**Kick-off: three-axis motion platform**

Makers of driving and flight trainers need a floor-standing electric platform that lifts, pitches and rolls a seat or small cabin. They now build their own, and servicing suffers. We plan 100 a year.

**Load and motion**
- Payload 300 kg. Its centre of mass is up to 200 mm above the deck and 50 mm off its middle.
- Sideways force at the deck: 880 N (0.3 of the payload's weight).
- Heave at least 220 mm; pitch and roll at least ±15° from mid-height.
- Lifting speed at least 450 mm/s; acceleration 3 m/s² with full payload.
- 5,000 hours of motion at an average of 100 mm/s.

**Size and interfaces**
- Round deck, at least 900 mm across, no higher than 800 mm above the floor when lowered, so that users can climb on.
- Payload fixing: eight M8 threads, equally spaced on a 500 mm circle.
- Everything on the floor stays within a 1.6 m circle, also while moving.
- Mass without payload at most 180 kg. The floor takes M12 anchors.

**Power and safety**
- The control cabinet stands apart and is a separate job. It supplies 220 V AC for at most 3.6 kW of motors, and 24 V DC.
- Its cables plug in at one place on the platform, and it must not be possible to swap them.
- The deck must hold its height when power fails. If control is lost at full speed, no metal may strike metal at the ends of travel.

**Environment:** dry indoor halls with some dust.

**Resources:** we have CNC machining, sheet metal, welding, finishing and assembly. Regular suppliers cover castings, forgings, extrusions, mouldings, gears, springs, heat treatment, plating, and drive and bearing components.

---

**What one leg must carry**

Three movements need three driven legs. Six legs would also give sway and yaw, which nobody asked for, at twice the drives. I put the legs 120° apart on a radius of 400 mm. Two legs then stand 693 mm apart, and a roll of 15° needs 693 × sin 15° = 179 mm between them. A stroke of 250 mm covers either that or the full heave.

The hardest case is pitch with one leg low. The deck's joints lie 76 mm below its top, so the payload's centre moves (200 + 76) × sin 15° + 50 × cos 15° = 120 mm toward that leg. The lever between the front leg and the rear pair is 600 × cos 15° = 580 mm. The low leg therefore takes 1/3 + 120/580 = 0.54 of 2,943 N, or 1.59 kN. Deck, joint and rod add an estimated 18 kg, which makes about 1.8 kN held at rest.

**Keeping the deck from swaying**

Legs with ball joints at both ends would need a central guide post. Instead, each foot turns on one level hinge, tangent to the leg circle. A leg can then lean only in its own radial plane, and the three planes together stop sway and yaw. The price is bending in the legs. The leg square to a sideways force takes two thirds of it, 590 N.

At full stroke the top joint is 353 mm above the rod's bush, so the rod sees 590 × 353 = 208 N·m. A chromed C45 tube of 40 × 26 mm has a section modulus of about 5,160 mm³, so the stress is 40 MPa. At the piston the rod is threaded M40 × 1.5 on its full diameter, without a relief groove, below an 11 mm pilot. Fatigue at this thread isn't shown yet and must be worked out before release.

At the foot the same force has a lever of 856 mm. Two UCP204 pillow blocks 186 mm apart take it as a couple of 2.7 kN. They are bought, sealed and greasable.

**Getting under 800 mm**

A motor in line under the screw would add its 212 mm body to the lowered deck height of 727 mm. Even if it saved the whole 65 mm between base and housing top, 874 mm fails. I fold the motor back beside the barrel and join it with a toothed belt. The motors face outward, where the 1.6 m circle leaves room.

**Screw, motor and belt**

Three 1.2 kW servo motors use the 3.6 kW. Each gives 4 N·m at 3,000 rpm. With a 10 mm lead and equal pulleys that is 500 mm/s and 2π × 4 × 0.855 / 0.010 = 2.15 kN rated, 4.3 kN at twice the current. A 5 mm lead would need 5,400 rpm for 450 mm/s. A 20 mm lead would give only 1.07 kN, less than the leg holds at rest.

For acceleration I count the rotating parts, 0.0007 kg·m², which act like 276 kg on the rod. At 3 m/s² the low leg needs 180 × 12.8 + 276 × 3 = 3.1 kN, plus 0.1 kN from the side force: 3.2 kN. At full stroke the side force presses on bush and piston with about 4.5 kN in all, and an assumed friction of 0.1 adds 0.5 kN: 3.7 of 4.3 kN.

The ball screw is 20 × 10, ordered with an end-deflector nut for 3,500 rpm. A pair of 7302 angular contact bearings holds its lower end. A small bearing in an acetal tyre steadies its tip inside the hollow rod.

The belt is HTD 5M, 20 mm wide, with 77 teeth on two 30-tooth pulleys, so the shafts are 117.5 mm apart. The drive's peak pull is 8 N·m / 23.9 mm = 335 N. The motor plate slides 14 mm inward to free the belt and 2 mm outward to tension it.

**Ends of travel and loss of power**

A ball screw runs back under load. The low leg puts 1.8 kN × 10 mm / 2π = 2.9 N·m on the screw, and each motor has an 8 N·m spring brake.

Hall switches in the barrel's slots open 2 mm past the stroke, and polyurethane buffers touch at 3 mm. With the payload shared evenly, a leg at 500 mm/s holds 35 J in rotation and 15 J in the moving mass. I estimate 17 kN on the lower buffer, 12 kN of it through the screw, so about 5 kN reaches the deck. On a low leg that carries 180 kg instead of 118 it is nearer 8 kN. The upper buffer sees about 13 kN. Both figures need a test.

**Deck, joints and base**

The deck is 6061-T6 plate, 1,000 × 18 mm. The joints reach out to a radius of 444 mm, so the rim covers them. In normal motion a joint pushes with 2.3 kN, 150 mm outside the payload circle. On a strip only as wide as the joint's foot, less one hole, that is 345 N·m / 3,800 mm³ = 91 MPa. A buffer stop at 8 kN would be too much for so narrow a strip, so the plate beside it has to share the load. Neither that nor fatigue at the tapped holes is shown; both need a sum for the whole plate, and a thicker plate if it fails. The plate weighs 38 kg. In steel it would weigh 111 kg and break the mass limit.

Each leg carries a universal joint: two equal yokes, a hardened cross and four needle cups. Any combination of strokes asks at most 30.2° of a pin and 5.3° of a foot hinge. The joints allow 32° and 6°. The buffers ask more: with one leg 13.5 mm below its stroke and two 10.5 mm above theirs, it is 34.2° and 6.6°. Yokes and feet need more swing; stiffer buffers would only hit the deck harder. A crossed roller bearing under the joint lets it swivel on the rod.

The base is 12 mm S235 plate, about 52 kg. With the payload shifted, platform and payload resist tipping over a side with about 1.1 kN·m, against 880 N × 0.977 m = 0.86 kN·m. Three M12 anchors keep it in place.

**Making a hundred a year**

At this volume I avoid tooling wherever plate or bar will do. The base and belt cover are laser cut, the deck is routed, and the housings, blocks and motor plates are milled from 6061. Stubs, retainers and rod ends are turned from C45. The barrel is worth an extrusion, because its bore, keyways, screw ports and switch slots run its full length. The yokes, 600 a year, are investment cast.

**Cables**

Nothing is wired to the deck. Three cables leave each motor in free loops, which give the foot hinge its slack. Spare length lies coiled on the base. All end at one bracket at the back. Power and encoder connectors are both M20, but with different poles and keys. Brakes and the earth lead share M16 in the same way, and switches use M12. Each leg has its own column of connectors. With the same connectors in all three columns, like cables of two legs would fit each other's places, and a drive could move the wrong leg. Each leg's power, encoder and brake connectors therefore have a key position of their own, and the switch connectors are A-, B- and D-coded, at the price of three versions of each to stock.

**Assembly and service**

Cylinders, motors and universal joints are finished on the bench. Legs then go onto dowels in the base, and the joints onto their rods. The deck rests on a stand at the top of its travel, and the rods are run out to it one at a time. Its tapped holes go right through, but the joint screws enter from below, where a straight driver reaches them through holes in the lower yoke and rod flange. With the leg in place, the belt comes off from below once the cover is off and the motor plate is slid inward.

**Check against the brief**

- Payload and side force: met by the drives at rest, 1.8 kN and 0.1 kN from the side force, against 2.15 kN rated. Lifting with 0.5 kN of friction takes 2.4 kN, so the motors' heating over a ride has to be worked out. Strength of rod thread and deck: open.
- Heave and tilt: met, 250 mm; ±15° takes 179 mm of stroke.
- Speed and acceleration: met by calculation, 500 mm/s, and 3.7 of 4.3 kN with an assumed guide friction.
- Life: to be tested. The 14 kN screw at full rated thrust reaches (14/2.15)³ = 276 million turns, 7,700 hours at 100 mm/s. Bush and guide bands slide 1,800 km in 5,000 hours; their wear is still to be calculated.
- Deck: met, 1,000 mm across and 727 mm high when lowered; the screw brakes and any thicker plate may together add at most 73 mm. Payload threads: met, eight M8 on a 500 mm circle.
- Floor circle: met, about 1.4 m with the legs leaned fully out.
- Mass: estimated at 150 to 170 kg without the screw brakes, their sensors and any thicker deck plate, which together may add at most 10 kg to the upper figure; to be weighed.
- Supply: met, 220 V and 3.6 kW. Anchors and a single place for the cables: met.
- Cables that cannot be swapped: met, between kinds by size and poles, between legs by key or coding.
- Holding without power: met by calculation, 2.9 of 8 N·m, while the belt is whole; missed once a belt breaks.
- End stops: missed by the joints, 34.2° asked and 32° allowed; buffers to be tested, also with the payload off centre, and for the belt, which then has to stop the motor's rotor.
- Dust: wipers, sealed bearings and a filtered breather; to be tested.

I accept some weak spots, but not the first. The brake sits on the motor, so a broken belt lets a leg sink and a rider drop with the deck; the belt must be inspected and renewed on schedule. Before release, each ball screw also needs a brake of its own above the belt, and a sensor that closes it when the belt fails. The model doesn't have these screw brakes and sensors. Still to be worked out are the brake's torque, which must catch a sinking leg and not only hold its 2.9 N·m, its place in the bearing block, how fast the sensor must act, and the wiring of both to the bracket. Guide clearances leave an estimated 0.3 to 0.5 mm of side play at a leg's top at full stroke. The swivel bearing only rocks slightly, so it needs fresh grease at each service. The pillow blocks and ball screws are special orders.

design.py (build123d, millimetres) builds the pieces and their assembly, and ends with product, the parts list, where each made piece names the folder of its shop programs. Its other words: bodies: what moves as one, the first standing still; joins: how the copies of a body hold; joints: a tree, each at 0 in the pose drawn; loops: pins that close a linkage; couples: gears, screws, belts and cables; cables: drawn only; order: each copy with the way it comes from, and how far; show: about six seconds of the product at work; carries: the load of its use; yearly: how many are made in a year; spec: the ratings, loads, sizes and flows of such a product; drives: what moves each axis; tools: tool points with their payload; unit: two parts of one bought reducer or screw. Part 1 of 3:

FILE: design.py
"""Three-axis motion platform: a round table on three fold-back servo cylinders (3-RPS)."""

import math

from build123d import *


# A leg's sizes count from its axis on the floor: -y points outward, to the motor; x lies along the foot hinge.
LEG_R = 400
LEG_ANGLES = (0, 120, 240)
STROKE = 250
TRIP, RUN_OUT = 2, 3  # travel past each end of the stroke until the limit switch opens, and until the buffer touches

# Metric screws: pitch, clearance hole, head diameter, hexagon key of cap screws and of button heads
PITCH = {3: 0.5, 4: 0.7, 5: 0.8, 6: 1, 8: 1.25, 10: 1.5}
CLEAR = {4: 4.5, 5: 5.5, 6: 6.6, 8: 9}
HEAD = {5: 8.5, 6: 10, 8: 13}
SOCKET = {5: 4, 6: 5, 8: 6}
BUTTON_HEAD = {4: 7.6, 5: 9.5, 6: 10.5}
BUTTON_SOCKET = {4: 2.5, 5: 3, 6: 4}
WASHER = dict(outside=12, bore=6.4, thick=1.6)  # ISO 7089 M6
LEAD_IN = 0.5  # chamfer of bores and spigots
PILOT_PLAY = 0.04  # comes off a spigot's diameter

# Dowels ISO 8734 6 m6 x 16 place the pillow blocks on the base and the upper yokes under the table
DOWEL_D, DOWEL_L, DOWEL_OUT, DOWEL_LEAD = 6, 16, 6, 1.2
DOWEL_TIGHT, DOWEL_FREE, DOWEL_DRILL = DOWEL_D - 0.02, DOWEL_D + 0.02, 5.8  # stock reamers, and the drill before them
DOWEL_IN, DOWEL_ROOM = DOWEL_L - DOWEL_OUT, 1
# Of each pair, one dowel places the piece in a round hole; the other only clocks it, in a slot that takes 0.5 of pitch error each way
DOWEL_SLOT = (DOWEL_D + 1.05, DOWEL_D + 0.05)
DOWEL_MOUTH = 1.5  # lead-in of that hole and slot

# Base plate
BASE_T = 12
BASE_SIDE = 335  # centre to each side
BASE_TIP = 535  # centre to each cut corner
BASE_CORNER = 20
BASE_EDGE = 0.5  # chamfer of the cut edges on both faces
ANCHOR_R, ANCHOR_D = 310, 13

# Pillow block UCP204, the long end of its inner ring toward the leg
PILLOW_X = 93
PILLOW_H, PILLOW_HUB = 33.3, 31.7
PILLOW_L, PILLOW_W, PILLOW_FOOT, PILLOW_BODY = 127, 38, 14, 22
PILLOW_BOLTS, PILLOW_SLOT = 95, (18, 13)
PILLOW_BORE, PILLOW_SEAT, PILLOW_RIM = 20, 47, 28.2
PILLOW_INNER, PILLOW_LONG, PILLOW_OUTER = 31, 18.3, 17
GRUB_Z, GRUB_L, GRUB_ANGLES = 14.1, 5, (30, 150)
NIPPLE_LEAN = 35
PILLOW_PINS = 65  # two dowels place one block; the other swings on a third until it suits the stubs' collars
HINGE_Z = BASE_T + PILLOW_H

# Flange bolt DIN 6921 M10 x 25
BOLT_D, BOLT_L, BOLT_FLATS, BOLT_HEAD, BOLT_FLANGE, BOLT_EDGE = 10, 25, 15, 9.2, 22.3, 1.5

# Belt housing, motor plate and cover share one outline
HOUSING_W, HOUSING_OUT, HOUSING_IN, HOUSING_CORNER = 124, 190, 52, 3
HOUSING_Z, HOUSING_H = BASE_T + 27, 38
PAD_L, PAD_H = 60, 16  # pads under the side walls carry the hinge stubs
POCKET_W, POCKET_OUT, POCKET_IN, POCKET_H, POCKET_CORNER = 76, 156, 40, 28, 10
PULLEY_WAY = 54  # openings that the pulleys pass
WALL_X = 50  # screws stand in the middle of the side walls
COVER_T, COVER_GAP = 3, 0.5
COVER_SCREWS = [(s * WALL_X, y) for s in (-1, 1) for y in (-175, -70, 44)]
COVER_TAP = 9
COVER_BOLT = dict(d=4, length=10, flats=7, head=2.8)  # hexagon heads: a spanner reaches them from the side with the leg in place
PLATE_T = 12
PLATE_SCREWS = [(s * WALL_X, y) for s in (-1, 1) for y in (-35, 25)]
PLATE_TAP, PLATE_SINK, PLATE_SINK_W = 13, 8, 13
END_SCREWS = [(-45, -180), (45, -180)]  # hold the plate's outer end down, and come out for a belt change
END_TAP, END_SINK, END_SINK_W = 10, 3.5, 10.5
SLACK, TAKE_UP = 14, 2  # the plate's travel from the tight belt: in until the belt passes the pulleys' rims, and out
WINDOW_PLAY = 0.3
HOUSING_TOP = HOUSING_Z + HOUSING_H
MOTOR_PAD = 7  # the motor stands on a pad of its own outline, so that its shaft ends 2 above the cover
PLATE_TOP = HOUSING_TOP + PLATE_T
MOTOR_Z = PLATE_TOP + MOTOR_PAD

# Hinge stub: a spigot centres it, and its bolted flange takes the bending
STUB_SEAT, STUB_SHANK, STUB_COLLAR, STUB_FILLET = 25, 10, 26, 1
STUB_SPIGOT = STUB_SEAT - PILOT_PLAY / 2
STUB_FLANGE_D, STUB_FLANGE_T, STUB_PCD = 58, 10, 44
STUB_SINK_D, STUB_SINK, STUB_TAP = 11, 6.2, 14
STUB_SCREWS = [(sx * STUB_PCD / 8**0.5, sy * STUB_PCD / 8**0.5) for sx in (-1, 1) for sy in (-1, 1)]
STUB_JOURNAL, STUB_JOURNAL_L = PILLOW_BORE - 0.02, 30
STUB_COLLAR_L = PILLOW_X - PILLOW_LONG - HOUSING_W / 2

# Belt drive HTD 5M, 1 : 1
BELT_PITCH, BELT_TEETH, BELT_W = 5, 77, 20
BELT_BACK, BELT_LAND = 1.17, 0.57  # outside and inside the pitch line
BELT_TOOTH = [(0.58, 1.94), (1.07, 1.61), (1.44, 0.97), (1.8, 0)]
PULLEY_TEETH, PULLEY_OD, PULLEY_GROOVE = 30, 46.6, (3.25, 3.05, 2.16)
PULLEY_FACE, PULLEY_RIM_D, PULLEY_RIM_T, PULLEY_HUB_D, PULLEY_HUB_L = 22, 51, 1.5, 38, 8
PULLEY_Z = HOUSING_TOP - 3  # the hubs' upper ends
PULLEY_L = PULLEY_HUB_L + PULLEY_FACE + 2 * PULLEY_RIM_T
BELT_Z = PULLEY_Z - PULLEY_HUB_L - PULLEY_RIM_T - PULLEY_FACE / 2
MOTOR_Y = -(BELT_TEETH - PULLEY_TEETH) * BELT_PITCH / 2
MOTOR_KEY = dict(w=6, length=32, sunk=3.5, z=PULLEY_Z - 12)  # DIN 6885 A
SCREW_KEY = dict(w=4, length=25, sunk=2.5, z=PULLEY_Z - 14)

# Servo motor, 110 frame
MOTOR_W, MOTOR_CORNER, MOTOR_FLANGE, MOTOR_BODY, MOTOR_L = 110, 7, 14, 169, 212
MOTOR_SPIGOT, MOTOR_SPIGOT_L, MOTOR_PCD = 95, 5, 130
MOTOR_SHAFT, MOTOR_SHAFT_L = 19, 55  # the standard shaft of this frame
MOTOR_SEAMS, MOTOR_FLUTES = (113, 155), (24, 32)
RATING_PLATE = dict(width=41, height=53, thick=0.6, z=62)
MOTOR_CAP_D, MOTOR_CAP_BOSS, MOTOR_RIM_D, MOTOR_RIM_Z = 80, 48, 102, MOTOR_BODY + 4
ENCODER_PCD, ENCODER_TAP = 94, 7.5  # four bright screws hold the encoder's cap
ENCODER_SCREWS = [(sx * ENCODER_PCD / 8**0.5, sy * ENCODER_PCD / 8**0.5) for sx in (-1, 1) for sy in (-1, 1)]
PAN_SCREW = dict(d=3, length=6, head=5.6, high=2.4)  # ISO 7045
MOTOR_HOLES = [(sx * MOTOR_PCD / 8**0.5, sy * MOTOR_PCD / 8**0.5) for sx in (-1, 1) for sy in (-1, 1)]
# Sockets: thread, height over the flange, face from the motor's axis; plugs: length to the elbow or end, outlet, cable
ENCODER = dict(thread=20, z=196, face=MOTOR_CAP_BOSS, reach=47, outlet=40, cable=8)
BRAKE = dict(thread=14, z=136, face=MOTOR_W / 2, reach=42, outlet=0, cable=6)
POWER = dict(thread=26, z=81, face=MOTOR_W / 2 + 5, reach=55, outlet=46, cable=9)
SOCKET_L, PLUG_GRIP = 18, 10
DUST_CAP_D, BRAKE_CAP_D, DUST_CAP_L, DUST_CAP_LUG = 28, 17, 14, 2
TAG_L, TAG_W = 42, 13

# Barrel: profile of ISO 15552 size 63, four M8 on a square of 56.5
BARREL_W, BARREL_CORNER, BARREL_L, BARREL_BORE, BARREL_PORTS, BARREL_TAP = 75, 6, 405, 63, 56.5, 24
BAND_W, BAND_DEPTH = 46, 0.8
BAND_GROOVE_W, BAND_GROOVE_DEPTH = 1.5, 1.8
SLOT_Y, SLOT_MOUTH, SLOT_W, SLOT_LIP, SLOT_DEPTH = 16, 4, 6.4, 1.4, 5
KEYWAY_W, KEYWAY_R = 10.3, 34
GREASE_Z = 205  # the port looks onto the screw while the rod is out
BARREL_SCREWS = [(sx * BARREL_PORTS / 2, sy * BARREL_PORTS / 2) for sx in (-1, 1) for sy in (-1, 1)]
BARREL_PILOT = BARREL_BORE - 0.2

# Bearing block with the screw's fixed end
BLOCK_H, BLOCK_FOOT = 50, 3
BLOCK_POCKET_D, BLOCK_POCKET_Z, BLOCK_LIP_D, BLOCK_SEAL_Z, BLOCK_SEAT_Z = 42, 6, 30, 8, 16
BLOCK_SINK_D, BLOCK_SINK = 14, 20
BLOCK_SCREWS = [(sx * 31.5, sy * 10) for sx in (-1, 1) for sy in (-1, 1)]
BLOCK_TAP, DRAW_TAP = 13, 11
NOTCHES, NOTCH_D, NOTCH_L = [(BARREL_W / 2, s * SLOT_Y) for s in (-1, 1)], 12, 27  # the switches and their leads leave the slots here
THRUST = dict(bore=15, split=27, outside=42, width=13)  # angular contact bearings 7302, back to back
SEAL = dict(bore=22, outside=35, width=7)  # shaft seal DIN 3760 A: it keeps the grease in the bearings and off the belt
RETAINER_D, RETAINER_T, RETAINER_NOSE, RETAINER_BORE, RETAINER_PCD = BARREL_BORE - 0.1, 9, 2, 23, 52
RETAINER_GAP = 0.8  # under its flange: the bearing pair may be 0.5 narrow (ISO 492), and the nose still clamps it
RETAINER_SINK_D, RETAINER_SINK, RETAINER_TAP = 9, 5, 13
RETAINER_SCREWS = [(RETAINER_PCD / 2 * c, RETAINER_PCD / 2 * s) for c, s in ((1, 0), (0, 1), (-1, 0), (0, -1))]
SLEEVE_D, SLEEVE_L = SEAL["bore"], BLOCK_SEAT_Z - BLOCK_POCKET_Z
LOCKNUT_D, LOCKNUT_T = 24, 8
BARREL_Z = HOUSING_TOP + BLOCK_H
THRUST_Z = HOUSING_TOP + BLOCK_SEAT_Z
SCREW_Z = THRUST_Z + 2 * THRUST["width"]  # the screw's shoulder
RETAINER_Z = SCREW_Z + RETAINER_NOSE
BLOCK_RECESS_Z = RETAINER_Z - RETAINER_GAP - HOUSING_TOP  # the retainer stands out of this recess and centres the barrel

# Buffers of polyurethane, 90 Shore A. Each stops a loaded leg from 500 mm/s (50 J, with 0.0007 kg m2 on the screw) without drive or brake:
# the lower one takes 66 J in 10.5 of squeeze at 17 kN, 12 kN of it through the screw; the upper one 38 J in 7.5 at 13 kN. No metal meets
LOWER_BUFFER = dict(length=54, bore=25, thick=25)  # as wide as the ball nut's flats
BUFFER_POCKET_D, BUFFER_POCKET = 11.5, 3.5  # for the heads of the nut's screws
UPPER_BUFFER, UPPER_SEAT = dict(outside=56, bore=42, thick=18), 1

# Ball screw 20 x 10 with a flanged nut of the high-speed kind, whose end deflectors take the motor's full speed
SCREW_D, SCREW_LEAD, SCREW_L = 20, 10, 380
SCREW_JOURNAL_L, SCREW_LOCK_L, SCREW_DRIVE_D = SCREW_Z - PULLEY_Z, 11, 12
SCREW_STEP_D, SCREW_STEP_L, SCREW_TIP_L = 13, 0.5, 9  # the step bears on the tip bearing's inner ring alone
NUT_D, NUT_L, NUT_FLANGE_D, NUT_FLANGE_T, NUT_FLATS, NUT_PCD = 36, 57, 58, 10, 44, 47
NUT_ANGLES = (0, 45, 135, 180, 225, 315)
NUT_SCREWS = [(NUT_PCD / 2 * math.cos(math.radians(a)), NUT_PCD / 2 * math.sin(math.radians(a))) for a in NUT_ANGLES]
NUT_Z = RETAINER_Z + RETAINER_T + RUN_OUT + LOWER_BUFFER["thick"]
TIP = dict(bore=10, split=13.8, outside=22, width=6)  # bearing 6900
TIP_GUIDE_D, TIP_GUIDE_L, TIP_GUIDE_LIP_D, TIP_GUIDE_SLIT = 25.6, 8, 19, 3
TIP_SEAT_L, BARB, BARB_L = TIP["width"] + 0.1, 0.5, 1.5
TIP_GROOVE = (9.6, 1.1)  # for a circlip DIN 471

# Front cap
CAP_H, CAP_BOSS_D, CAP_BOSS_H, CAP_SPIGOT = 22, 56, 2, 10  # the rod flange stays clear of the low boss when the leg runs onto its buffer
CAP_SINK_D, CAP_SINK, CAP_LAND_D = 14, 9, 41
BUSH_D, BUSH_L, BUSH_TIGHT = 44, 25, 0.08
WIPER_D, WIPER_W, WIPER_L, WIPER_RIM_D, WIPER_RIM = 48, 4, 7, 46, 1.5  # closed groove for a wiper 40 x 48 x 4 / 7
CAP_Z = BARREL_Z + BARREL_L
BUSH_Z = UPPER_SEAT - CAP_SPIGOT  # from the cap's underside
WIPER_Z = CAP_H + CAP_BOSS_H - WIPER_RIM - WIPER_W
# The barrel breathes along its keyways, through a slot and a hole in the cap, and a filter on the cap's inner side
VENT_D, VENT_Y, VENT_SLOT = 6, 27, 5
BREATHER = dict(thread=10, pitch=1, length=5, flats=13, head=4, filter=6)
BREATHER_Z, BREATHER_TAP, BREATHER_DRILL = CAP_H / 2, 6.5, 9.5

# Piston
PISTON_Z = NUT_Z + NUT_FLANGE_T
PISTON_D, PISTON_TAP = 62, 13
PISTON_L = CAP_Z + BUSH_Z - UPPER_BUFFER["thick"] - RUN_OUT - STROKE - PISTON_Z
PISTON_SEAT, PISTON_WEB, PISTON_WEB_D = NUT_L - NUT_FLANGE_T + 1, 3, 32  # the rod's end is tightened against the web
PISTON_RELIEF, PISTON_PILOT = 3, 11  # the pilot, H7, holds the rod above its thread
PISTON_FLATS, PISTON_FLATS_Z, PISTON_FLATS_L = 55, 16, 20
PISTON_VENT_D, PISTON_VENT_Z = 4, PISTON_SEAT - 2.3  # lets the air out of the rod
WEAR_W, WEAR_T, WEAR_EDGE = 9.7, 1.55, 3
WEAR_GROOVE_D = BARREL_BORE - 2 * WEAR_T  # h8, the groove of ISO 10766 for this bore and band
WEAR_PLAY = 0.04  # in the bore: the bands are sold that little thin
WEAR_GROOVE_W = WEAR_W + 0.1
WEAR_Z = (WEAR_EDGE, PISTON_L - WEAR_EDGE - WEAR_GROOVE_W)
GUIDE_W, GUIDE_L, GUIDE_H, GUIDE_FLOOR, GUIDE_PLAY = 10, 40, 8, 25.7, 0.05
# A bar magnet lies behind each switch slot, south pole outward, well above the nut's steel flange and screws
MAGNET_L, MAGNET_W, MAGNET_T, MAGNET_PLAY = 25, 5, 3, 0.1
MAGNET_FLOOR, MAGNET_Y, MAGNET_Z = 23, 14, 53
MAGNET_SLOT = (MAGNET_L + MAGNET_W + 2 * MAGNET_PLAY, MAGNET_W + MAGNET_PLAY)
MAGNETS = [(MAGNET_FLOOR, s * MAGNET_Y, MAGNET_Z) for s in (-1, 1)]

# Rod: it carries all side load in bending, so its thread is cut on the full diameter and has no relief
ROD_D, ROD_BORE, ROD_L = 40, 26, 362
ROD_GROUND = ROD_D - 0.08  # f7 once it is chromed, which leaves 0.04 of play in the bush
ROD_END_THREAD, FINE_PITCH = 30, 1.5
THREAD_L, RELIEF_W, RELIEF_DEPTH = 30, 4, 1.1
ROD_SEAT = PISTON_SEAT + PISTON_WEB
ROD_THREAD_L = PISTON_L - PISTON_PILOT - ROD_SEAT + FINE_PITCH
ROD_Z = PISTON_Z + ROD_SEAT
ROD_TOP = ROD_Z + ROD_L

# Rod end: a 14 mm key in its socket tightens both of the rod's threads to 150 N m, against a spanner on the piston
ROD_END_HEAD, ROD_END_TAP = 4, 31
ROD_END_SOCKET = dict(flats=14.1, depth=10, drill=14.25, drilled=13)

# Rod flange and the swivel in it
SWIVEL = dict(bore=30, pitch=42.1, outside=55, width=10, roller=3.8, groove=(2.5, 0.7), hole=1.5, seal=(39.7, 1))  # crossed roller bearing, sealed on both sides
FLANGE_D, FLANGE_T, FLANGE_LIP, FLANGE_BORE = 95, 12, 4, 44
FLANGE_NECK, FLANGE_RELIEF = 39.8, 1  # under the seal the flange closes in on the rod end, to a gap of 0.5
# A nipple DIN 71412 A M6 on the flange's inner side feeds the groove round the bearing; old grease leaves past the seals
GREASE_NIPPLE_D = 6  # thread, major diameter
GREASE_NIPPLE_DEEP = 5.5  # length of the thread
GREASE_NIPPLE_AF = 7  # hexagon, across flats
GREASE_NIPPLE_BODY = 3  # height of the hexagon
GREASE_NIPPLE_ANGLE = 0  # the head's lean from the thread's axis
GREASE_NIPPLE_Z = 3  # height at which the head's axis leaves the thread's
GREASE_NIPPLE_OUT = 0  # along the head's axis to its foot
GREASE_NIPPLE_HEAD = 6.5  # diameter of the head's bead, which the coupler grips
GREASER_Z, GREASER_TAP = 7, GREASE_NIPPLE_DEEP + 2
CLAMP_D, CLAMP_T = 39, 6
CLAMP_GAP, FLANGE_GAP = 0.3, 0.2  # so that the screws clamp the two rings; those of the flange take 10 N m
SINK_D, SINK_H = 17.92, 4.96  # head of ISO 10642 M8
SWIVEL_Z = ROD_TOP + ROD_END_HEAD
FLANGE_Z = SWIVEL_Z - FLANGE_LIP

# Universal joint
FOOT_SWING, PIN_SWING = 6, 32  # any three strokes ask 5.3 degrees at most of a foot hinge, and 30.2 of a cross pin
YOKE_H, YOKE_BASE, YOKE_LUG_R, YOKE_WAIST = 58, 10, 8, 34
YOKE_HOLES = [(sx * 24, sy * 31.5) for sx in (-1, 1) for sy in (-1, 1)]
ACCESS_D = 7.5  # in yoke and rod flange, in line with each table screw: a straight 6 mm hexagon bit passes
EAR_R, EAR_IN, EAR_OUT, EAR_BOSS, EAR_ROUND, EAR_ROOT = 20, 30, 41.5, 44, 1.5, 12
EAR_BOSS_R, EAR_BOSS_ROOT = 17.5, 0.8
YOKE_HUMP_D, YOKE_HUMP = 56, 15
YOKE_DOWELS = [(-35, 0), (35, 0)]
YOKE_PILOT, YOKE_ROOM = SWIVEL["width"] + FLANGE_LIP - FLANGE_T - FLANGE_GAP, 9  # recesses for the swivel
CUP_D, CUP_IN, CUP_OUT = 30, 28, 40
CUP_SEAT = CUP_D - 0.04  # the cups are pressed in
CUP_GROOVE, CUP_CLIP_T = (31.4, 1.3), 1.2  # for a circlip DIN 472, picked by its thickness to take up the end play
CROSS_PIN, CROSS_TIP, CROSS_ARM, CROSS_SHOULDER, CROSS_HUB = 16, 35, 20, 25, (28, 20)  # long arms bring the cups' load out to the ears
YOKE_Z = FLANGE_Z + FLANGE_T + FLANGE_GAP
CROSS_Z = YOKE_Z + YOKE_H

# Table
TABLE_D, TABLE_T, TABLE_EDGE = 1000, 18, 1
TABLE_SINK_D = 8.6  # the tapped holes are countersunk on both faces
PAYLOAD_PCD, PAYLOAD_COUNT, PAYLOAD_START = 500, 8, 15
TABLE_Z = CROSS_Z + YOKE_H

# Hall switches in the barrel's slots. One opens at 15 mT, as the end of its magnet comes level, and sees 30 mT along it:
# it stays open from 2 to 27 past the stroke, twice as far as the buffers let the leg go
SWITCH_L, SWITCH_SCREW_Z, SWITCH_LEAD = 24, 8, 3
SWITCH_BEYOND = MAGNET_L / 2 + TRIP
SWITCHES = [(SLOT_Y, PISTON_Z + MAGNET_Z - SWITCH_BEYOND), (-SLOT_Y, PISTON_Z + MAGNET_Z + STROKE + SWITCH_BEYOND)]

# Connector bracket behind the front leg: a column for each leg, a row for each kind of cable
BRACKET_X, BRACKET_Y = 16, 255
BRACKET_W, BRACKET_H, BRACKET_FOOT, BRACKET_T, BRACKET_BEND, BRACKET_CORNER = 116, 172, 38, 5, 5, 4
BRACKET_SCREWS = [(-35, 25), (35, 25)]
COLUMNS, EARTH_ROW = (0, 34, -34), 156
ROWS = dict(  # thread, height, places across; brake and limit connectors differ in size, so neither takes the other's cable
    power=(20, 32, COLUMNS), encoder=(20, 66, COLUMNS), brake=(16, 98, COLUMNS), limits=(12, 126, COLUMNS), earth=(16, EARTH_ROW, COLUMNS[:1]),
)
PANEL_PLAY, HOOD_L = 0.4, 50
# Base and bracket have an earth screw each. They are kept free of paint under its terminal, and under the connectors' nuts, which earth the shells
EARTH_AT, BRACKET_EARTH = (BRACKET_X - 18, 165), (COLUMNS[1], 0, EARTH_ROW)
TERMINAL_T, TERMINAL_L, TERMINAL_EYE = 0.8, 19, 2.8  # thickness, and where the lead leaves it
SPRING_WASHER = dict(outside=9.2, bore=5.6, thick=1.2)  # DIN 127 B M5

LOW, HIGH = (Align.CENTER, Align.CENTER, Align.MIN), (Align.CENTER, Align.CENTER, Align.MAX)
LEGS = [Rot(0, 0, a) * Pos(0, -LEG_R, 0) for a in LEG_ANGLES]
FLIP = Rot(180, 0, 0)


def on_legs(points):
    """The same (x, y) of each leg, seen from the platform's centre."""
    return [tuple((leg * Pos(x, y)).position)[:2] for leg in LEGS for x, y in points]


def polar(r, angle):
    return r * math.cos(math.radians(angle)), r * math.sin(math.radians(angle))


PILLOW_HOLES = [(sx * PILLOW_X, sy * PILLOW_BOLTS / 2) for sx in (-1, 1) for sy in (-1, 1)]
PILLOW_DOWELS = [(PILLOW_X, -PILLOW_PINS / 2), (PILLOW_X, PILLOW_PINS / 2), (-PILLOW_X, PILLOW_PINS / 2)]
ANCHORS = [polar(ANCHOR_R, 90 + a) for a in LEG_ANGLES]
BRACKET_HOLES = [(BRACKET_X + x, BRACKET_Y + y) for x, y in BRACKET_SCREWS]
TABLE_JOINT_HOLES = [(y, x) for x, y in YOKE_HOLES]
TABLE_DOWELS = [(y, x) for x, y in YOKE_DOWELS]
TABLE_HOLES = on_legs(TABLE_JOINT_HOLES) + [polar(PAYLOAD_PCD / 2, PAYLOAD_START + k * 360 / PAYLOAD_COUNT) for k in range(PAYLOAD_COUNT)]


def half_section(*points):
    """The (radius, z) outline of a round piece."""
    with BuildSketch(Plane.XZ) as sketch:
        Polygon(*points, align=None)
    return sketch.sketch


def rounded_rectangle(width, y0, y1, radius, z=0):
    with BuildSketch(Plane.XY.offset(z)) as sketch:
        with Locations((0, (y0 + y1) / 2)):
            RectangleRounded(width, y1 - y0, radius)
    return sketch.sketch


def places(points, z, up=True):
    """Places on a face at height z that looks up or down."""
    return [Pos(x, y, z) if up else Pos(x, y, z) * FLIP for x, y in points]


def drilled(depth, size):
    """How deep the tap drill goes for a thread of that depth."""
    return depth + 3 * PITCH[size]


def tapped_hole(size, depth):
    """A blind thread at the current places, with the drill's run-on below it."""
    Hole(size / 2, depth)
    Hole((size - PITCH[size]) / 2, drilled(depth, size))


def dowel_seats(hole, slot):
    """What is cut out of a face on z = 0 for a pair of dowels along x: a round hole and a slot, each with its lead-in."""
    length, width = DOWEL_SLOT
    with BuildPart() as seats:
        with Locations(hole):
            Cylinder(DOWEL_FREE / 2, DOWEL_OUT + DOWEL_ROOM, align=LOW)
            Cone(DOWEL_FREE / 2 + DOWEL_MOUTH, DOWEL_FREE / 2, DOWEL_MOUTH, align=LOW)
        for mouth, depth, taper in ((0, DOWEL_OUT + DOWEL_ROOM, 0), (DOWEL_MOUTH, DOWEL_MOUTH, 45)):
            with BuildSketch():
                with Locations(slot):
                    SlotOverall(length + 2 * mouth, width + 2 * mouth)
            extrude(amount=depth, taper=taper)
    return seats.part


# ---------------------------------------------------------------- made pieces


def make_base_plate():
    with BuildPart() as base:
        with BuildSketch() as outline:
            RegularPolygon(BASE_SIDE, 3, major_radius=False, rotation=-90)
            RegularPolygon(BASE_TIP, 3, major_radius=False, rotation=90, mode=Mode.INTERSECT)
            fillet(outline.vertices(), BASE_CORNER)
        extrude(amount=BASE_T)
        with Locations(*places(ANCHORS, BASE_T)):
            Hole(ANCHOR_D / 2)
        chamfer(base.edges().filter_by(Plane.XY), BASE_EDGE)
        for points, d in ((on_legs(PILLOW_HOLES), 10), (BRACKET_HOLES, 6), ([EARTH_AT], 5)):
            with Locations(*places(points, BASE_T)):
                Hole(d / 2)
        with Locations(*places(on_legs(PILLOW_DOWELS), BASE_T)):
            CounterSinkHole(DOWEL_TIGHT / 2, DOWEL_D / 2 + LEAD_IN, counter_sink_angle=90)
    return base.part


def make_table():
    with BuildPart() as table:
        Cylinder(TABLE_D / 2, TABLE_T, align=LOW)
        chamfer(table.edges().filter_by(GeomType.CIRCLE), TABLE_EDGE)
        with Locations(*places(TABLE_HOLES, TABLE_T), *places(TABLE_HOLES, 0, up=False)):
            CounterSinkHole(8 / 2, TABLE_SINK_D / 2, TABLE_T, 90)  # tapped M8
        with Locations(*places(on_legs(TABLE_DOWELS), 0, up=False)):
            CounterSinkHole(DOWEL_TIGHT / 2, DOWEL_D / 2 + LEAD_IN, DOWEL_IN + DOWEL_ROOM, 90)
    return table.part


def make_belt_housing():
    with BuildPart() as housing:
        extrude(rounded_rectangle(HOUSING_W, -HOUSING_OUT, HOUSING_IN, HOUSING_CORNER), HOUSING_H)
        Box(HOUSING_W, PAD_L, PAD_H, align=HIGH)
        extrude(rounded_rectangle(POCKET_W, -POCKET_OUT, POCKET_IN, POCKET_CORNER, -PAD_H), PAD_H + POCKET_H, mode=Mode.SUBTRACT)
        with Locations((0, 0, HOUSING_H)):  # pilot of the bearing block
            CounterSinkHole(PULLEY_WAY / 2, PULLEY_WAY / 2 + LEAD_IN, counter_sink_angle=90)
        with BuildSketch():  # the motor's pulley moves in this opening
            with Locations((0, MOTOR_Y + (SLACK - TAKE_UP) / 2)):
                SlotCenterToCenter(SLACK + TAKE_UP, PULLEY_WAY, rotation=90)
        extrude(amount=HOUSING_H, mode=Mode.SUBTRACT)
        with Locations(*[Pos(s * HOUSING_W / 2, 0, HINGE_Z - HOUSING_Z) * Rot(0, s * 90, 0) for s in (-1, 1)]):
            CounterSinkHole(STUB_SEAT / 2, STUB_SEAT / 2 + LEAD_IN, HOUSING_W / 2, 90)
            with Locations(*STUB_SCREWS):
                tapped_hole(6, STUB_TAP)
        with Locations(*places(BLOCK_SCREWS, HOUSING_H)):
            Hole(CLEAR[6] / 2, HOUSING_H - POCKET_H)
        with Locations(*places(PLATE_SCREWS, HOUSING_H)):
            tapped_hole(6, PLATE_TAP)
        with Locations(*places(END_SCREWS, HOUSING_H)):
            tapped_hole(5, END_TAP)
        with Locations(*places(COVER_SCREWS, 0, up=False)):
            tapped_hole(4, COVER_TAP)
    return housing.part


def make_belt_cover():
    with BuildPart() as cover:
        extrude(rounded_rectangle(HOUSING_W, -HOUSING_OUT, HOUSING_IN, HOUSING_CORNER), COVER_T)
        with BuildSketch():  # notches round the hinge pads
            with Locations((-HOUSING_W / 2, 0), (HOUSING_W / 2, 0)):
                Rectangle(HOUSING_W - POCKET_W + 2 * COVER_GAP, PAD_L + 2 * COVER_GAP)
        extrude(amount=COVER_T, mode=Mode.SUBTRACT)
        with Locations(*places(COVER_SCREWS, COVER_T)):
            Hole(CLEAR[4] / 2)
    return cover.part


WINDOW = (BARREL_W + 2 * WINDOW_PLAY, -BARREL_W / 2 - SLACK, BARREL_W / 2 + TAKE_UP, BARREL_CORNER)
PLATE_SLOTS = [  # centres, travel, width, width and depth for the head
    ([(x, y - (SLACK - TAKE_UP) / 2) for x, y in PLATE_SCREWS], SLACK + TAKE_UP, CLEAR[6], PLATE_SINK_W, PLATE_SINK),
    (END_SCREWS, 2 * TAKE_UP, CLEAR[5], END_SINK_W, END_SINK),
]
PLATE_MOTOR_HOLES = [(x, MOTOR_Y + y) for x, y in MOTOR_HOLES]
PLATE_PAD = (MOTOR_W, MOTOR_Y - MOTOR_W / 2, MOTOR_Y + MOTOR_W / 2, MOTOR_CORNER)


def make_motor_plate():
    """Slides on the housing, guided by the bearing block in its window; the draw screw pulls it outward to tighten the belt."""
    with BuildPart() as plate:
        extrude(rounded_rectangle(HOUSING_W, -HOUSING_OUT, HOUSING_IN, HOUSING_CORNER), PLATE_T)
        extrude(rounded_rectangle(*PLATE_PAD, PLATE_T), MOTOR_PAD)
        extrude(rounded_rectangle(*WINDOW), PLATE_T, mode=Mode.SUBTRACT)
        with Locations((0, MOTOR_Y, PLATE_T + MOTOR_PAD)):  # the spigot of a 110 frame motor, H7
            CounterSinkHole(MOTOR_SPIGOT / 2, MOTOR_SPIGOT / 2 + LEAD_IN, counter_sink_angle=90)
        with Locations(*places(PLATE_MOTOR_HOLES, PLATE_T + MOTOR_PAD)):
            Hole(8 / 2)  # tapped M8
        for centres, travel, slot, sink_w, sink in PLATE_SLOTS:
            for width, depth in ((slot, PLATE_T), (sink_w, sink)):
                with BuildSketch(Plane.XY.offset(PLATE_T)):
                    with Locations(*centres):
                        SlotCenterToCenter(travel, width, rotation=90)
                extrude(amount=-depth, mode=Mode.SUBTRACT)
        with Locations(Pos(0, HOUSING_IN, PLATE_T / 2) * Rot(-90, 0, 0)):  # for the draw screw
            Hole(CLEAR[5] / 2, HOUSING_IN)
    return plate.part


def make_hinge_stub():
    end = STUB_COLLAR_L + STUB_JOURNAL_L
    with BuildPart() as stub:
        Cylinder(STUB_SPIGOT / 2, STUB_SHANK, align=HIGH)
        Cylinder(STUB_FLANGE_D / 2, STUB_FLANGE_T, align=LOW)
        Cylinder(STUB_COLLAR / 2, STUB_COLLAR_L, align=LOW)
        Cylinder(STUB_JOURNAL / 2, end, align=LOW)
        rims = stub.edges().filter_by(GeomType.CIRCLE).sort_by(Axis.Z)
        chamfer([rims[0], rims[-1]], 2 * LEAD_IN)
        fillet(stub.edges().filter_by(GeomType.CIRCLE).filter_by_position(Axis.Z, STUB_COLLAR_L - 1, STUB_COLLAR_L + 1).sort_by(SortBy.RADIUS)[0], STUB_FILLET)
        with Locations(*places(STUB_SCREWS, STUB_FLANGE_T)):
            CounterBoreHole(CLEAR[6] / 2, STUB_SINK_D / 2, STUB_SINK)
    return stub.part


def make_bearing_block():
    with BuildPart() as block:
        extrude(rounded_rectangle(BARREL_W, -BARREL_W / 2, BARREL_W / 2, BARREL_CORNER), BLOCK_H)
        Cylinder((PULLEY_WAY - PILOT_PLAY) / 2, BLOCK_FOOT, align=HIGH)
        chamfer(block.edges().sort_by(Axis.Z)[0], LEAD_IN)
        seats = ((BARREL_BORE, BLOCK_H, BLOCK_RECESS_Z), (THRUST["outside"], BLOCK_RECESS_Z, BLOCK_SEAT_Z), (SEAL["outside"], BLOCK_SEAT_Z, BLOCK_SEAL_Z))
        for d, top, floor in seats:  # for the retainer, the bearings and the seal
            with Locations((0, 0, top)):
                Hole(d / 2, top - floor)
            chamfer(block.edges(Select.LAST).filter_by(GeomType.CIRCLE).sort_by(Axis.Z)[-1], LEAD_IN)
        Hole(BLOCK_LIP_D / 2)
        with Locations(Pos(0, 0, -BLOCK_FOOT) * FLIP):  # room for the lock nut and its socket
            Hole(BLOCK_POCKET_D / 2, BLOCK_FOOT + BLOCK_POCKET_Z)
        with Locations(*places(BARREL_SCREWS, 0, up=False)):
            CounterBoreHole(CLEAR[8] / 2, BLOCK_SINK_D / 2, BLOCK_SINK)
        with Locations(*places(BLOCK_SCREWS, 0, up=False)):
            tapped_hole(6, BLOCK_TAP)
        with Locations(*places(RETAINER_SCREWS, BLOCK_RECESS_Z)):
            tapped_hole(5, RETAINER_TAP)
        with Locations(*places(NOTCHES, BLOCK_H)):
            Hole(NOTCH_D / 2, NOTCH_L)
        with Locations(Pos(0, BARREL_W / 2, PLATE_T / 2) * Rot(-90, 0, 0)):
            tapped_hole(5, DRAW_TAP)
    return block.part


RETAINER_NOSE_D = THRUST["outside"] - 0.4
RETAINER_RELIEF_D, RETAINER_RELIEF = 35, 1.5  # the nose bears on the outer ring alone


def make_bearing_retainer():
    with BuildPart() as retainer:
        Cylinder(RETAINER_D / 2, RETAINER_T, align=LOW)
        chamfer(retainer.edges().filter_by(GeomType.CIRCLE), LEAD_IN)
        Cylinder(RETAINER_NOSE_D / 2, RETAINER_NOSE, align=HIGH)
        chamfer(retainer.edges().sort_by(Axis.Z)[0], LEAD_IN)
        with Locations(Pos(0, 0, -RETAINER_NOSE) * FLIP):
            CounterBoreHole(RETAINER_BORE / 2, RETAINER_RELIEF_D / 2, RETAINER_RELIEF)
        with Locations(*places(RETAINER_SCREWS, RETAINER_T)):
            CounterBoreHole(CLEAR[5] / 2, RETAINER_SINK_D / 2, RETAINER_SINK)
    return retainer.part


def ring(outside, bore, thick):
    with BuildPart() as part:
        Cylinder(outside / 2, thick, align=LOW)
        Hole(bore / 2)
    return part.part


SLEEVE_BORE = THRUST["bore"] + 0.1


def make_spacer_sleeve():
    """The seal runs on it; the taper at its top opens the lip."""
    r, bore = SLEEVE_D / 2, SLEEVE_BORE / 2
    with BuildPart() as sleeve:
        revolve(half_section((bore, 0), (r, 0), (r, SLEEVE_L - 3 * LEAD_IN), (r - LEAD_IN, SLEEVE_L), (bore, SLEEVE_L)), Axis.Z)
    return sleeve.part


def make_lower_buffer():
    """Lies under the ball nut's flange, with a shallow pocket for each screw's head; the barrel leaves it room to bulge."""
    with BuildPart() as buffer:
        with BuildSketch():
            SlotOverall(LOWER_BUFFER["length"], NUT_FLATS)
        extrude(amount=LOWER_BUFFER["thick"])
        Hole(LOWER_BUFFER["bore"] / 2)
        with Locations(*places(NUT_SCREWS, LOWER_BUFFER["thick"])):
            Hole(BUFFER_POCKET_D / 2, BUFFER_POCKET)
    return buffer.part


def make_upper_buffer():
    return ring(**UPPER_BUFFER)


def barrel_section(bore=BARREL_BORE):
    """The extruded section: bore with two keyways, four screw ports, two switch slots on each flank, a shallow band between two grooves front and back."""
    with BuildSketch() as section:
        RectangleRounded(BARREL_W, BARREL_W, BARREL_CORNER)
        with Locations((0, -BARREL_W / 2), (0, BARREL_W / 2)):
            Rectangle(BAND_W, 2 * BAND_DEPTH, mode=Mode.SUBTRACT)
        with GridLocations(BAND_W - BAND_GROOVE_W, BARREL_W, 2, 2):
            Rectangle(BAND_GROOVE_W, 2 * BAND_GROOVE_DEPTH, mode=Mode.SUBTRACT)
        with GridLocations(BARREL_W, 2 * SLOT_Y, 2, 2):
            Rectangle(2 * SLOT_DEPTH, SLOT_MOUTH, mode=Mode.SUBTRACT)
        with GridLocations(BARREL_W - SLOT_LIP - SLOT_DEPTH, 2 * SLOT_Y, 2, 2):
            RectangleRounded(SLOT_DEPTH - SLOT_LIP, SLOT_W, 0.4, mode=Mode.SUBTRACT)
        Circle(bore / 2, mode=Mode.SUBTRACT)
        RectangleRounded(KEYWAY_W, 2 * KEYWAY_R, 0.4, mode=Mode.SUBTRACT)
        with Locations(*BARREL_SCREWS):
            Circle(6.8 / 2, mode=Mode.SUBTRACT)  # the core of M8
    return section.sketch


def make_barrel():
    with BuildPart() as barrel:
        extrude(barrel_section(), BARREL_L)
        with Locations((0, 0, BARREL_L), FLIP):  # the bore is honed to H8
            CounterSinkHole(BARREL_BORE / 2 - 1, BARREL_BORE / 2 + LEAD_IN, BARREL_L / 2, 90)
        with Locations(*places(BARREL_SCREWS, BARREL_L), *places(BARREL_SCREWS, 0, up=False)):
            Hole(8 / 2, BARREL_TAP)
        with Locations(Pos(-BARREL_W / 2, 0, GREASE_Z) * Rot(0, -90, 0)):  # grease port M4
            Hole(4 / 2, BARREL_W / 2)
    return barrel.part


def make_front_cap():
    top = CAP_H + CAP_BOSS_H
    with BuildPart() as cap:
        extrude(rounded_rectangle(BARREL_W, -BARREL_W / 2, BARREL_W / 2, BARREL_CORNER), CAP_H)
        Cylinder(CAP_BOSS_D / 2, top, align=LOW)
        Cylinder(BARREL_PILOT / 2, CAP_SPIGOT, align=HIGH)
        rims = cap.edges().filter_by(GeomType.CIRCLE).sort_by(Axis.Z)
        chamfer([rims[0], rims[-1]], LEAD_IN)
        with Locations((0, 0, top)):
            CounterSinkHole(WIPER_RIM_D / 2, WIPER_RIM_D / 2 + LEAD_IN, WIPER_RIM, 90)
            Hole(CAP_LAND_D / 2)
        with Locations((0, 0, WIPER_Z)):
            Cylinder(WIPER_D / 2, WIPER_W, align=LOW, mode=Mode.SUBTRACT)
        with Locations(Pos(0, 0, BUSH_Z) * FLIP):
            CounterSinkHole(BUSH_D / 2, BUSH_D / 2 + LEAD_IN, BUSH_L, 90)
        with Locations((0, 0, -CAP_SPIGOT)):
            Hole(UPPER_BUFFER["outside"] / 2, UPPER_SEAT)
        with Locations(*places(BARREL_SCREWS, CAP_H)):
            CounterBoreHole(CLEAR[8] / 2, CAP_SINK_D / 2, CAP_SINK)
        with BuildSketch(Plane.XY.offset(-CAP_SPIGOT)):  # the air's way, over the buffer
            SlotCenterPoint((0, BARREL_W / 2), (0, VENT_Y), VENT_D)
        extrude(amount=VENT_SLOT, mode=Mode.SUBTRACT)
        with Locations(Pos(0, VENT_Y, -CAP_SPIGOT) * FLIP):
            Hole(VENT_D / 2, CAP_SPIGOT + BREATHER_Z)
        with Locations(Pos(0, BARREL_W / 2, BREATHER_Z) * Rot(-90, 0, 0)):  # tapped M10 x 1
            Hole(BREATHER["thread"] / 2, BREATHER_TAP)
            Hole((BREATHER["thread"] - BREATHER["pitch"]) / 2, BREATHER_DRILL)
    return cap.part


PISTON_RELIEF_D = ROD_D + 0.6


def make_piston():
    with BuildPart() as piston:
        Cylinder(PISTON_D / 2, PISTON_L, align=LOW)
        chamfer(piston.edges().filter_by(GeomType.CIRCLE), LEAD_IN)
        Hole(PISTON_WEB_D / 2)
        with Locations(FLIP):  # the ball nut's seat
            CounterSinkHole(NUT_D / 2, NUT_D / 2 + LEAD_IN, PISTON_SEAT, 90)
        with Locations((0, 0, PISTON_L)):  # the rod's pilot, and under it the thread M40 x 1.5
            CounterSinkHole(ROD_D / 2, ROD_D / 2 + LEAD_IN, PISTON_L - ROD_SEAT, 90)
        with Locations((0, 0, ROD_SEAT)):
            Cylinder(PISTON_RELIEF_D / 2, PISTON_RELIEF, align=LOW, mode=Mode.SUBTRACT)
        with Locations(*[(s * (PISTON_FLATS + PISTON_D) / 2, 0, PISTON_FLATS_Z) for s in (-1, 1)]):  # spanner flats
            Box(PISTON_D, PISTON_D, PISTON_FLATS_L, align=LOW, mode=Mode.SUBTRACT)
        with Locations(Pos(-PISTON_D / 2, 0, PISTON_VENT_Z) * Rot(0, -90, 0)):
            Hole(PISTON_VENT_D / 2, PISTON_D / 2)
        for z in WEAR_Z:
            revolve(half_section((WEAR_GROOVE_D / 2, z), (PISTON_D, z), (PISTON_D, z + WEAR_GROOVE_W), (WEAR_GROOVE_D / 2, z + WEAR_GROOVE_W)), Axis.Z, mode=Mode.SUBTRACT)
        for side in (-1, 1):
            with BuildSketch(Plane((0, side * GUIDE_FLOOR, PISTON_L / 2), x_dir=(0, 0, 1), z_dir=(0, side, 0))):
                SlotOverall(GUIDE_L, GUIDE_W)
            extrude(amount=GUIDE_H, mode=Mode.SUBTRACT)
        with Locations(*places(NUT_SCREWS, 0, up=False)):
            tapped_hole(6, PISTON_TAP)
        for centre in MAGNETS:
            with BuildSketch(Plane(centre, x_dir=(0, 0, 1), z_dir=(1, 0, 0))):
                SlotOverall(*MAGNET_SLOT)
            extrude(amount=PISTON_D / 2, mode=Mode.SUBTRACT)
    return piston.part


def make_guide_key():
    with BuildPart() as key:
        with BuildSketch():
            SlotOverall(GUIDE_L - GUIDE_PLAY, GUIDE_W - GUIDE_PLAY)
        extrude(amount=GUIDE_H)
        chamfer(key.edges().group_by(Axis.Z)[-1], LEAD_IN)
    return key.part


def make_tip_guide():
    """A slit tyre that snaps over the tip bearing; inside the rod it has no room to open again."""
    r, seat, lip = TIP_GUIDE_D / 2, TIP["outside"] / 2, TIP_GUIDE_LIP_D / 2
    with BuildPart() as guide:
        revolve(half_section(
            (seat, -BARB_L), (r, -BARB_L), (r, TIP_GUIDE_L), (lip, TIP_GUIDE_L), (lip, TIP_SEAT_L), (seat, TIP_SEAT_L), (seat, 0), (seat - BARB, 0), (seat - BARB, -BARB)), Axis.Z)
        chamfer(guide.faces().sort_by(Axis.Z)[-1].outer_wire().edges(), 2 * LEAD_IN)
        Box(TIP_GUIDE_D, TIP_GUIDE_SLIT, 2 * TIP_GUIDE_L, align=(Align.MIN, Align.CENTER, Align.CENTER), mode=Mode.SUBTRACT)
    return guide.part


ROD_NUT_L = THREAD_L + 2  # the inner thread at the rod's top
ROD_RELIEF_D = ROD_END_THREAD + 0.6


def make_rod():
    r, bore, thread, relief = ROD_GROUND / 2, ROD_BORE / 2, ROD_END_THREAD / 2, ROD_RELIEF_D / 2
    end = ROD_L - ROD_NUT_L
    with BuildPart() as rod:
        revolve(half_section(
            (bore, 2 * LEAD_IN), (bore + 2 * LEAD_IN, 0), (r - RELIEF_DEPTH, 0), (r, RELIEF_DEPTH), (r, ROD_L - 3 * LEAD_IN), (r - LEAD_IN, ROD_L),
            (thread, ROD_L), (thread, end), (relief, end), (relief, end - RELIEF_W), (bore, end - RELIEF_W)), Axis.Z)
    return rod.part


ROD_END_SPIGOT = SWIVEL["bore"] - 0.01
ROD_END_TOP = ROD_END_HEAD + SWIVEL["width"] - CLAMP_GAP
ROD_END_D = ROD_D - 1.2  # passes the bush and the wiper


def make_rod_end():
    r, root, head, spigot = ROD_END_THREAD / 2, ROD_END_THREAD / 2 - RELIEF_DEPTH, ROD_END_D / 2, ROD_END_SPIGOT / 2
    with BuildPart() as end:
        revolve(half_section(
            (0, -THREAD_L), (root, -THREAD_L), (r, RELIEF_DEPTH - THREAD_L), (r, -RELIEF_W), (root, -RELIEF_W), (root, 0), (head, 0), (head, ROD_END_HEAD),
            (spigot, ROD_END_HEAD), (spigot, ROD_END_TOP - LEAD_IN), (spigot - LEAD_IN, ROD_END_TOP), (0, ROD_END_TOP)), Axis.Z)
        with Locations((0, 0, ROD_END_TOP)):
            tapped_hole(8, ROD_END_TAP)
            Hole(ROD_END_SOCKET["drill"] / 2, ROD_END_SOCKET["drilled"])
        extrude(hex_socket(ROD_END_SOCKET["flats"], ROD_END_TOP), -ROD_END_SOCKET["depth"], mode=Mode.SUBTRACT)
    return end.part


def make_rod_flange():
    seat = SWIVEL["outside"] / 2
    with BuildPart() as flange:
        Cylinder(FLANGE_D / 2, FLANGE_T, align=LOW)
        chamfer(flange.edges().filter_by(GeomType.CIRCLE), LEAD_IN)
        with Locations((0, 0, FLANGE_T)):
            CounterSinkHole(seat, seat + LEAD_IN, FLANGE_T - FLANGE_LIP, 90)
            Hole(FLANGE_BORE / 2, FLANGE_T - FLANGE_LIP + FLANGE_RELIEF)
        with Locations(FLIP):
            CounterSinkHole(FLANGE_NECK / 2, FLANGE_NECK / 2 + LEAD_IN, counter_sink_angle=90)
        with Locations(*places(YOKE_HOLES, FLANGE_T)):
            Hole(8 / 2)  # tapped M8
        with Locations(*places(TABLE_JOINT_HOLES, 0, up=False)):
            CounterSinkHole(ACCESS_D / 2, ACCESS_D / 2 + LEAD_IN, counter_sink_angle=90)
        with Locations(Pos(0, FLANGE_D / 2, GREASER_Z) * Rot(-90, 0, 0)):  # the tap's drill runs on into the seat
            Hole(GREASE_NIPPLE_D / 2, GREASER_TAP)
            Hole((GREASE_NIPPLE_D - PITCH[GREASE_NIPPLE_D]) / 2, FLANGE_D / 2 - seat + 1)
    return flange.part


def make_clamp_washer():
    with BuildPart() as washer:
        Cylinder(CLAMP_D / 2, CLAMP_T, align=LOW)
        chamfer(washer.edges().sort_by(Axis.Z)[-1], LEAD_IN)
        with Locations((0, 0, CLAMP_T)):
            CounterSinkHole(CLEAR[8] / 2, SINK_D / 2, counter_sink_angle=90)
    return washer.part


def yoke_casting(stock=0):
    """The yoke before it is machined, with that much stock under its flange."""
    lug_x, lug_y = YOKE_HOLES[-1]
    with BuildPart() as yoke:
        with BuildSketch(Plane.XY.offset(-stock)) as flange:
            with BuildLine():
                side = Line((EAR_OUT, 0), (EAR_OUT, EAR_R))
                lug = CenterArc((lug_x, lug_y), YOKE_LUG_R, 40, 80)
                Line(side @ 1, lug @ 0)
                TangentArc((0, YOKE_WAIST), lug @ 1, tangent=(1, 0))
                Polyline((0, YOKE_WAIST), (0, 0), side @ 0)
            make_face()
            mirror(about=Plane.XZ)
            mirror(about=Plane.YZ)
        extrude(amount=stock + YOKE_BASE)
        with Locations((0, 0, YOKE_BASE)):
            Cone(YOKE_HUMP_D / 2, EAR_R + 1, YOKE_HUMP - YOKE_BASE, align=LOW)
        add([yoke_ear(), mirror(yoke_ear(), Plane.YZ, mode=Mode.PRIVATE)])
    return yoke.part

def yoke_ear():
    root = EAR_IN - EAR_ROOT
    with BuildPart() as ear:
        with BuildSketch(Plane.XZ) as side:  # the ear sweeps into the flange
            Polygon((root - 1, 0), (EAR_OUT, 0), (EAR_OUT, YOKE_H + EAR_R), (EAR_IN, YOKE_H + EAR_R), (EAR_IN, YOKE_BASE), (root - 1, YOKE_BASE), align=None)
            fillet(side.vertices().sort_by_distance((EAR_IN, YOKE_BASE))[0], EAR_ROOT)
        extrude(amount=EAR_R, both=True)
        with BuildSketch(Plane.YZ):
            SlotCenterToCenter(2 * YOKE_H, 2 * EAR_R, rotation=90)
        extrude(amount=EAR_OUT, mode=Mode.INTERSECT)
        outer = ear.faces().sort_by(Axis.X)[-1]
        fillet([e for e in outer.edges() if e.center().Z > 1], EAR_ROUND)
        with Locations(Pos(EAR_OUT, 0, YOKE_H) * Rot(0, 90, 0)):
            Cylinder(EAR_BOSS_R, EAR_BOSS - EAR_OUT, align=LOW)
        fillet([e for e in ear.edges().filter_by(GeomType.CIRCLE) if abs(e.radius - EAR_BOSS_R) < 0.01 and e.center().X < EAR_BOSS - 1], EAR_BOSS_ROOT)
    return ear.part


CUP_GROOVE_X = CUP_OUT + CUP_GROOVE[1] / 2


def make_yoke():
    with BuildPart() as yoke:
        add(yoke_casting())
        with Locations(FLIP):  # centres on the swivel bearing and clears its clamp washer
            Hole(SWIVEL["outside"] / 2, YOKE_PILOT)
            Hole(FLANGE_BORE / 2, YOKE_ROOM)
        chamfer(yoke.faces().sort_by(Axis.Z)[0].inner_wires()[0].edges(), LEAD_IN)
        with Locations(*places(YOKE_HOLES, YOKE_BASE)):
            Hole(CLEAR[8] / 2)
        with Locations(*places(TABLE_JOINT_HOLES, YOKE_BASE)):
            Hole(ACCESS_D / 2)
        add(dowel_seats(*YOKE_DOWELS), mode=Mode.SUBTRACT)
        with Locations(*places(YOKE_DOWELS[:1], 0, up=False)):
            Hole(DOWEL_DRILL / 2, DOWEL_OUT + 2 * DOWEL_ROOM)
        with Locations(*[Pos(s * EAR_BOSS, 0, YOKE_H) * Rot(0, s * 90, 0) for s in (-1, 1)]):
            CounterSinkHole(CUP_SEAT / 2, CUP_SEAT / 2 + LEAD_IN, EAR_BOSS, 90)
            with Locations((0, 0, CUP_GROOVE_X - EAR_BOSS)):
                Cylinder(CUP_GROOVE[0] / 2, CUP_GROOVE[1], mode=Mode.SUBTRACT)
    return yoke.part


def make_connector_bracket():
    outer = BRACKET_BEND + BRACKET_T
    with BuildPart() as bracket:
        with BuildSketch(Plane.YZ) as side:
            Polygon((0, 0), (BRACKET_FOOT, 0), (BRACKET_FOOT, BRACKET_T), (BRACKET_T, BRACKET_T), (BRACKET_T, BRACKET_H), (0, BRACKET_H), align=None)
            fillet(side.vertices().sort_by_distance((BRACKET_T, BRACKET_T))[0], BRACKET_BEND)
            fillet(side.vertices().sort_by_distance((0, 0))[0], outer)
        extrude(amount=BRACKET_W / 2, both=True)
        fillet(bracket.edges().filter_by(Axis.Y).group_by(Axis.Z)[-1] + bracket.edges().filter_by(Axis.Z).group_by(Axis.Y)[-1], BRACKET_CORNER)
        with Locations(*places(BRACKET_SCREWS, BRACKET_T)):
            Hole(CLEAR[6] / 2)
        for thread, z, across in ROWS.values():
            with Locations(*[Pos(x, 0, z) * Rot(90, 0, 0) for x in across]):
                Hole((thread + PANEL_PLAY) / 2, BRACKET_T)
        with Locations(Pos(BRACKET_EARTH) * Rot(90, 0, 0)):
            Hole(5 / 2, BRACKET_T)  # tapped M5
    return bracket.part


# ---------------------------------------------------------------- bought units


def make_motor():
    """110 frame servo motor: flange, ribbed body with its rating plate, brake, encoder cap, and three sockets on the outer side."""
    scoop = MOTOR_W / 2 - 7
    with BuildSketch() as section:
        Rectangle(MOTOR_W, MOTOR_W)
        with GridLocations(2 * scoop, 2 * scoop, 2, 2):  # the flange screws go down these corners
            Circle(11.5, mode=Mode.SUBTRACT)
        fillet(section.vertices(), 2)
    with BuildPart() as motor:
        extrude(rounded_rectangle(MOTOR_W, -MOTOR_W / 2, MOTOR_W / 2, MOTOR_CORNER), MOTOR_FLANGE)
        Cylinder((MOTOR_SPIGOT - PILOT_PLAY) / 2, MOTOR_SPIGOT_L, align=HIGH)
        extrude(section.sketch, MOTOR_BODY)
        chamfer(motor.edges().group_by(Axis.Z)[-1], 1.5)
        with BuildSketch(Plane.XY.offset(MOTOR_FLANGE)):
            with PolarLocations(MOTOR_W / 2, 4):
                with Locations(*[(0, s * y) for s in (-1, 1) for y in MOTOR_FLUTES]):
                    Circle(1.8)
        extrude(amount=MOTOR_SEAMS[0] - MOTOR_FLANGE, mode=Mode.SUBTRACT)
        for z in MOTOR_SEAMS:
            with BuildSketch(Plane.XY.offset(z)):
                Rectangle(2 * MOTOR_W, 2 * MOTOR_W)
                add(offset(section.sketch, -0.8, mode=Mode.PRIVATE), mode=Mode.SUBTRACT)
            extrude(amount=1, mode=Mode.SUBTRACT)
        with BuildSketch(Plane.YZ.offset(MOTOR_W / 2)):
            with Locations((0, RATING_PLATE["z"])):
                RectangleRounded(RATING_PLATE["width"], RATING_PLATE["height"], 2)
        extrude(amount=RATING_PLATE["thick"])
        with Locations(*places(MOTOR_HOLES, MOTOR_FLANGE)):
            Hole(CLEAR[8] / 2, MOTOR_FLANGE)
        cap, foot, rim = MOTOR_CAP_D / 2, MOTOR_RIM_D / 2, MOTOR_RIM_Z
        revolve(half_section((0, MOTOR_BODY), (foot, MOTOR_BODY), (foot, rim - 1), (foot - 1, rim), (cap + 1, rim), (cap - 1, MOTOR_L - 2), (cap - 3, MOTOR_L), (0, MOTOR_L)), Axis.Z)
        with Locations((0, 0, rim)):
            with PolarLocations(cap + 2.5, 24, 7.5):
                Cylinder(4, MOTOR_L, align=LOW, mode=Mode.SUBTRACT)
        with Locations(*places(ENCODER_SCREWS, rim)):
            Hole(PAN_SCREW["d"] / 2, ENCODER_TAP)
        extrude(rounded_rectangle(36, -MOTOR_CAP_BOSS, 0, 3, MOTOR_BODY), MOTOR_L - MOTOR_BODY)
        with Locations((0, -MOTOR_W / 2, POWER["z"])):
            Box(44, 2 * (POWER["face"] - MOTOR_W / 2), 44)
        for socket in (ENCODER, BRAKE, POWER):
            with BuildSketch(Plane.XZ.offset(socket["face"])):
                with Locations((0, socket["z"])):
                    RectangleRounded(socket["thread"] + 10, socket["thread"] + 10, 3)
            extrude(amount=3)
            with Locations(Pos(0, -socket["face"], socket["z"]) * Rot(90, 0, 0)):
                Cylinder(socket["thread"] / 2, SOCKET_L, align=LOW)
                with Locations((0, 0, 3)):
                    with GridLocations(socket["thread"] + 4, socket["thread"] + 4, 2, 2):
                        Cylinder(2.2, 1.6, align=LOW)
        Hole(MOTOR_SHAFT / 2 + 0.05, MOTOR_BODY - 10)
    return motor.part


def key_seat(key, d, z):
    """The plane of a keyway's floor on the +x side of a shaft."""
    return Plane((d / 2 - key["sunk"], 0, z), x_dir=(0, 0, 1), z_dir=(1, 0, 0))


def make_motor_shaft():
    with BuildPart() as shaft:
        with Locations((0, 0, -MOTOR_SHAFT_L)):
            Cylinder(MOTOR_SHAFT / 2, MOTOR_SHAFT_L + MOTOR_BODY - 10.1, align=LOW)
        chamfer(shaft.edges().sort_by(Axis.Z)[0], LEAD_IN)
        with BuildSketch(key_seat(MOTOR_KEY, MOTOR_SHAFT, MOTOR_KEY["z"] - MOTOR_Z)):
            SlotOverall(MOTOR_KEY["length"], MOTOR_KEY["w"])
        extrude(amount=MOTOR_KEY["w"], mode=Mode.SUBTRACT)
    return shaft.part


def make_key(key):
    with BuildPart() as part:
        with BuildSketch():
            SlotOverall(key["length"], key["w"])
        extrude(amount=key["w"])
        chamfer(part.edges().group_by(Axis.Z)[0] + part.edges().group_by(Axis.Z)[-1], 0.25)
    return part.part


def make_plug(socket):
    """A round cable plug with a ribbed coupling nut; z = 0 is the socket's end, an elbow leads the cable toward +x, through a clamp with two screws."""
    r, reach, outlet = socket["thread"] / 2, socket["reach"], socket["outlet"]
    with BuildPart() as plug:
        revolve(half_section((r, -PLUG_GRIP), (r + 3, -PLUG_GRIP), (r + 4, 1 - PLUG_GRIP), (r + 4, 7), (r + 1, 10), (r + 1, 18), (r + 2.5, 19), (r + 2.5, 26), (r + 0.5, 28), (r + 0.5, reach), (0, reach), (0, 0), (r, 0)), Axis.Z)
        with PolarLocations(r + 4.6, 12):
            Cylinder(1.5, 12, mode=Mode.SUBTRACT)
        if outlet:
            gland = socket["cable"] / 2 + 3
            with Locations(Pos(0, 0, reach) * Rot(0, 90, 0)):
                add(revolve(half_section((0, -r - 3), (r - 2, -r - 3), (r + 3, 2 - r), (r + 3, r), (r, r + 3), (r, outlet - 14), (r + 1.5, outlet - 13), (r + 1.5, outlet - 6), (gland, outlet), (0, outlet)), Axis.Z, mode=Mode.PRIVATE))
            with Locations((outlet - 3, 0, reach)):
                Box(6, 2 * gland + 12, 6)
                with Locations(*[(0, s * (gland + 3.5), 3) for s in (-1, 1)]):
                    Cylinder(2.3, 2, align=LOW)
    return plug.part


def make_dust_cap(d):
    with BuildPart() as cap:
        Cylinder(d / 2, DUST_CAP_L, align=HIGH)
        fillet(cap.edges().sort_by(Axis.Z)[-1], d / 10)
        with BuildSketch(Plane.XY.offset(-DUST_CAP_L)):  # the lug that it is pulled off by
            with Locations(polar(d / 2, 225)):
                SlotOverall(0.45 * d, 0.25 * d, rotation=45)
        extrude(amount=DUST_CAP_LUG)
        with Locations((0, 0, -DUST_CAP_L)):
            Hole(0.4 * d, DUST_CAP_L - 3)
    return cap.part
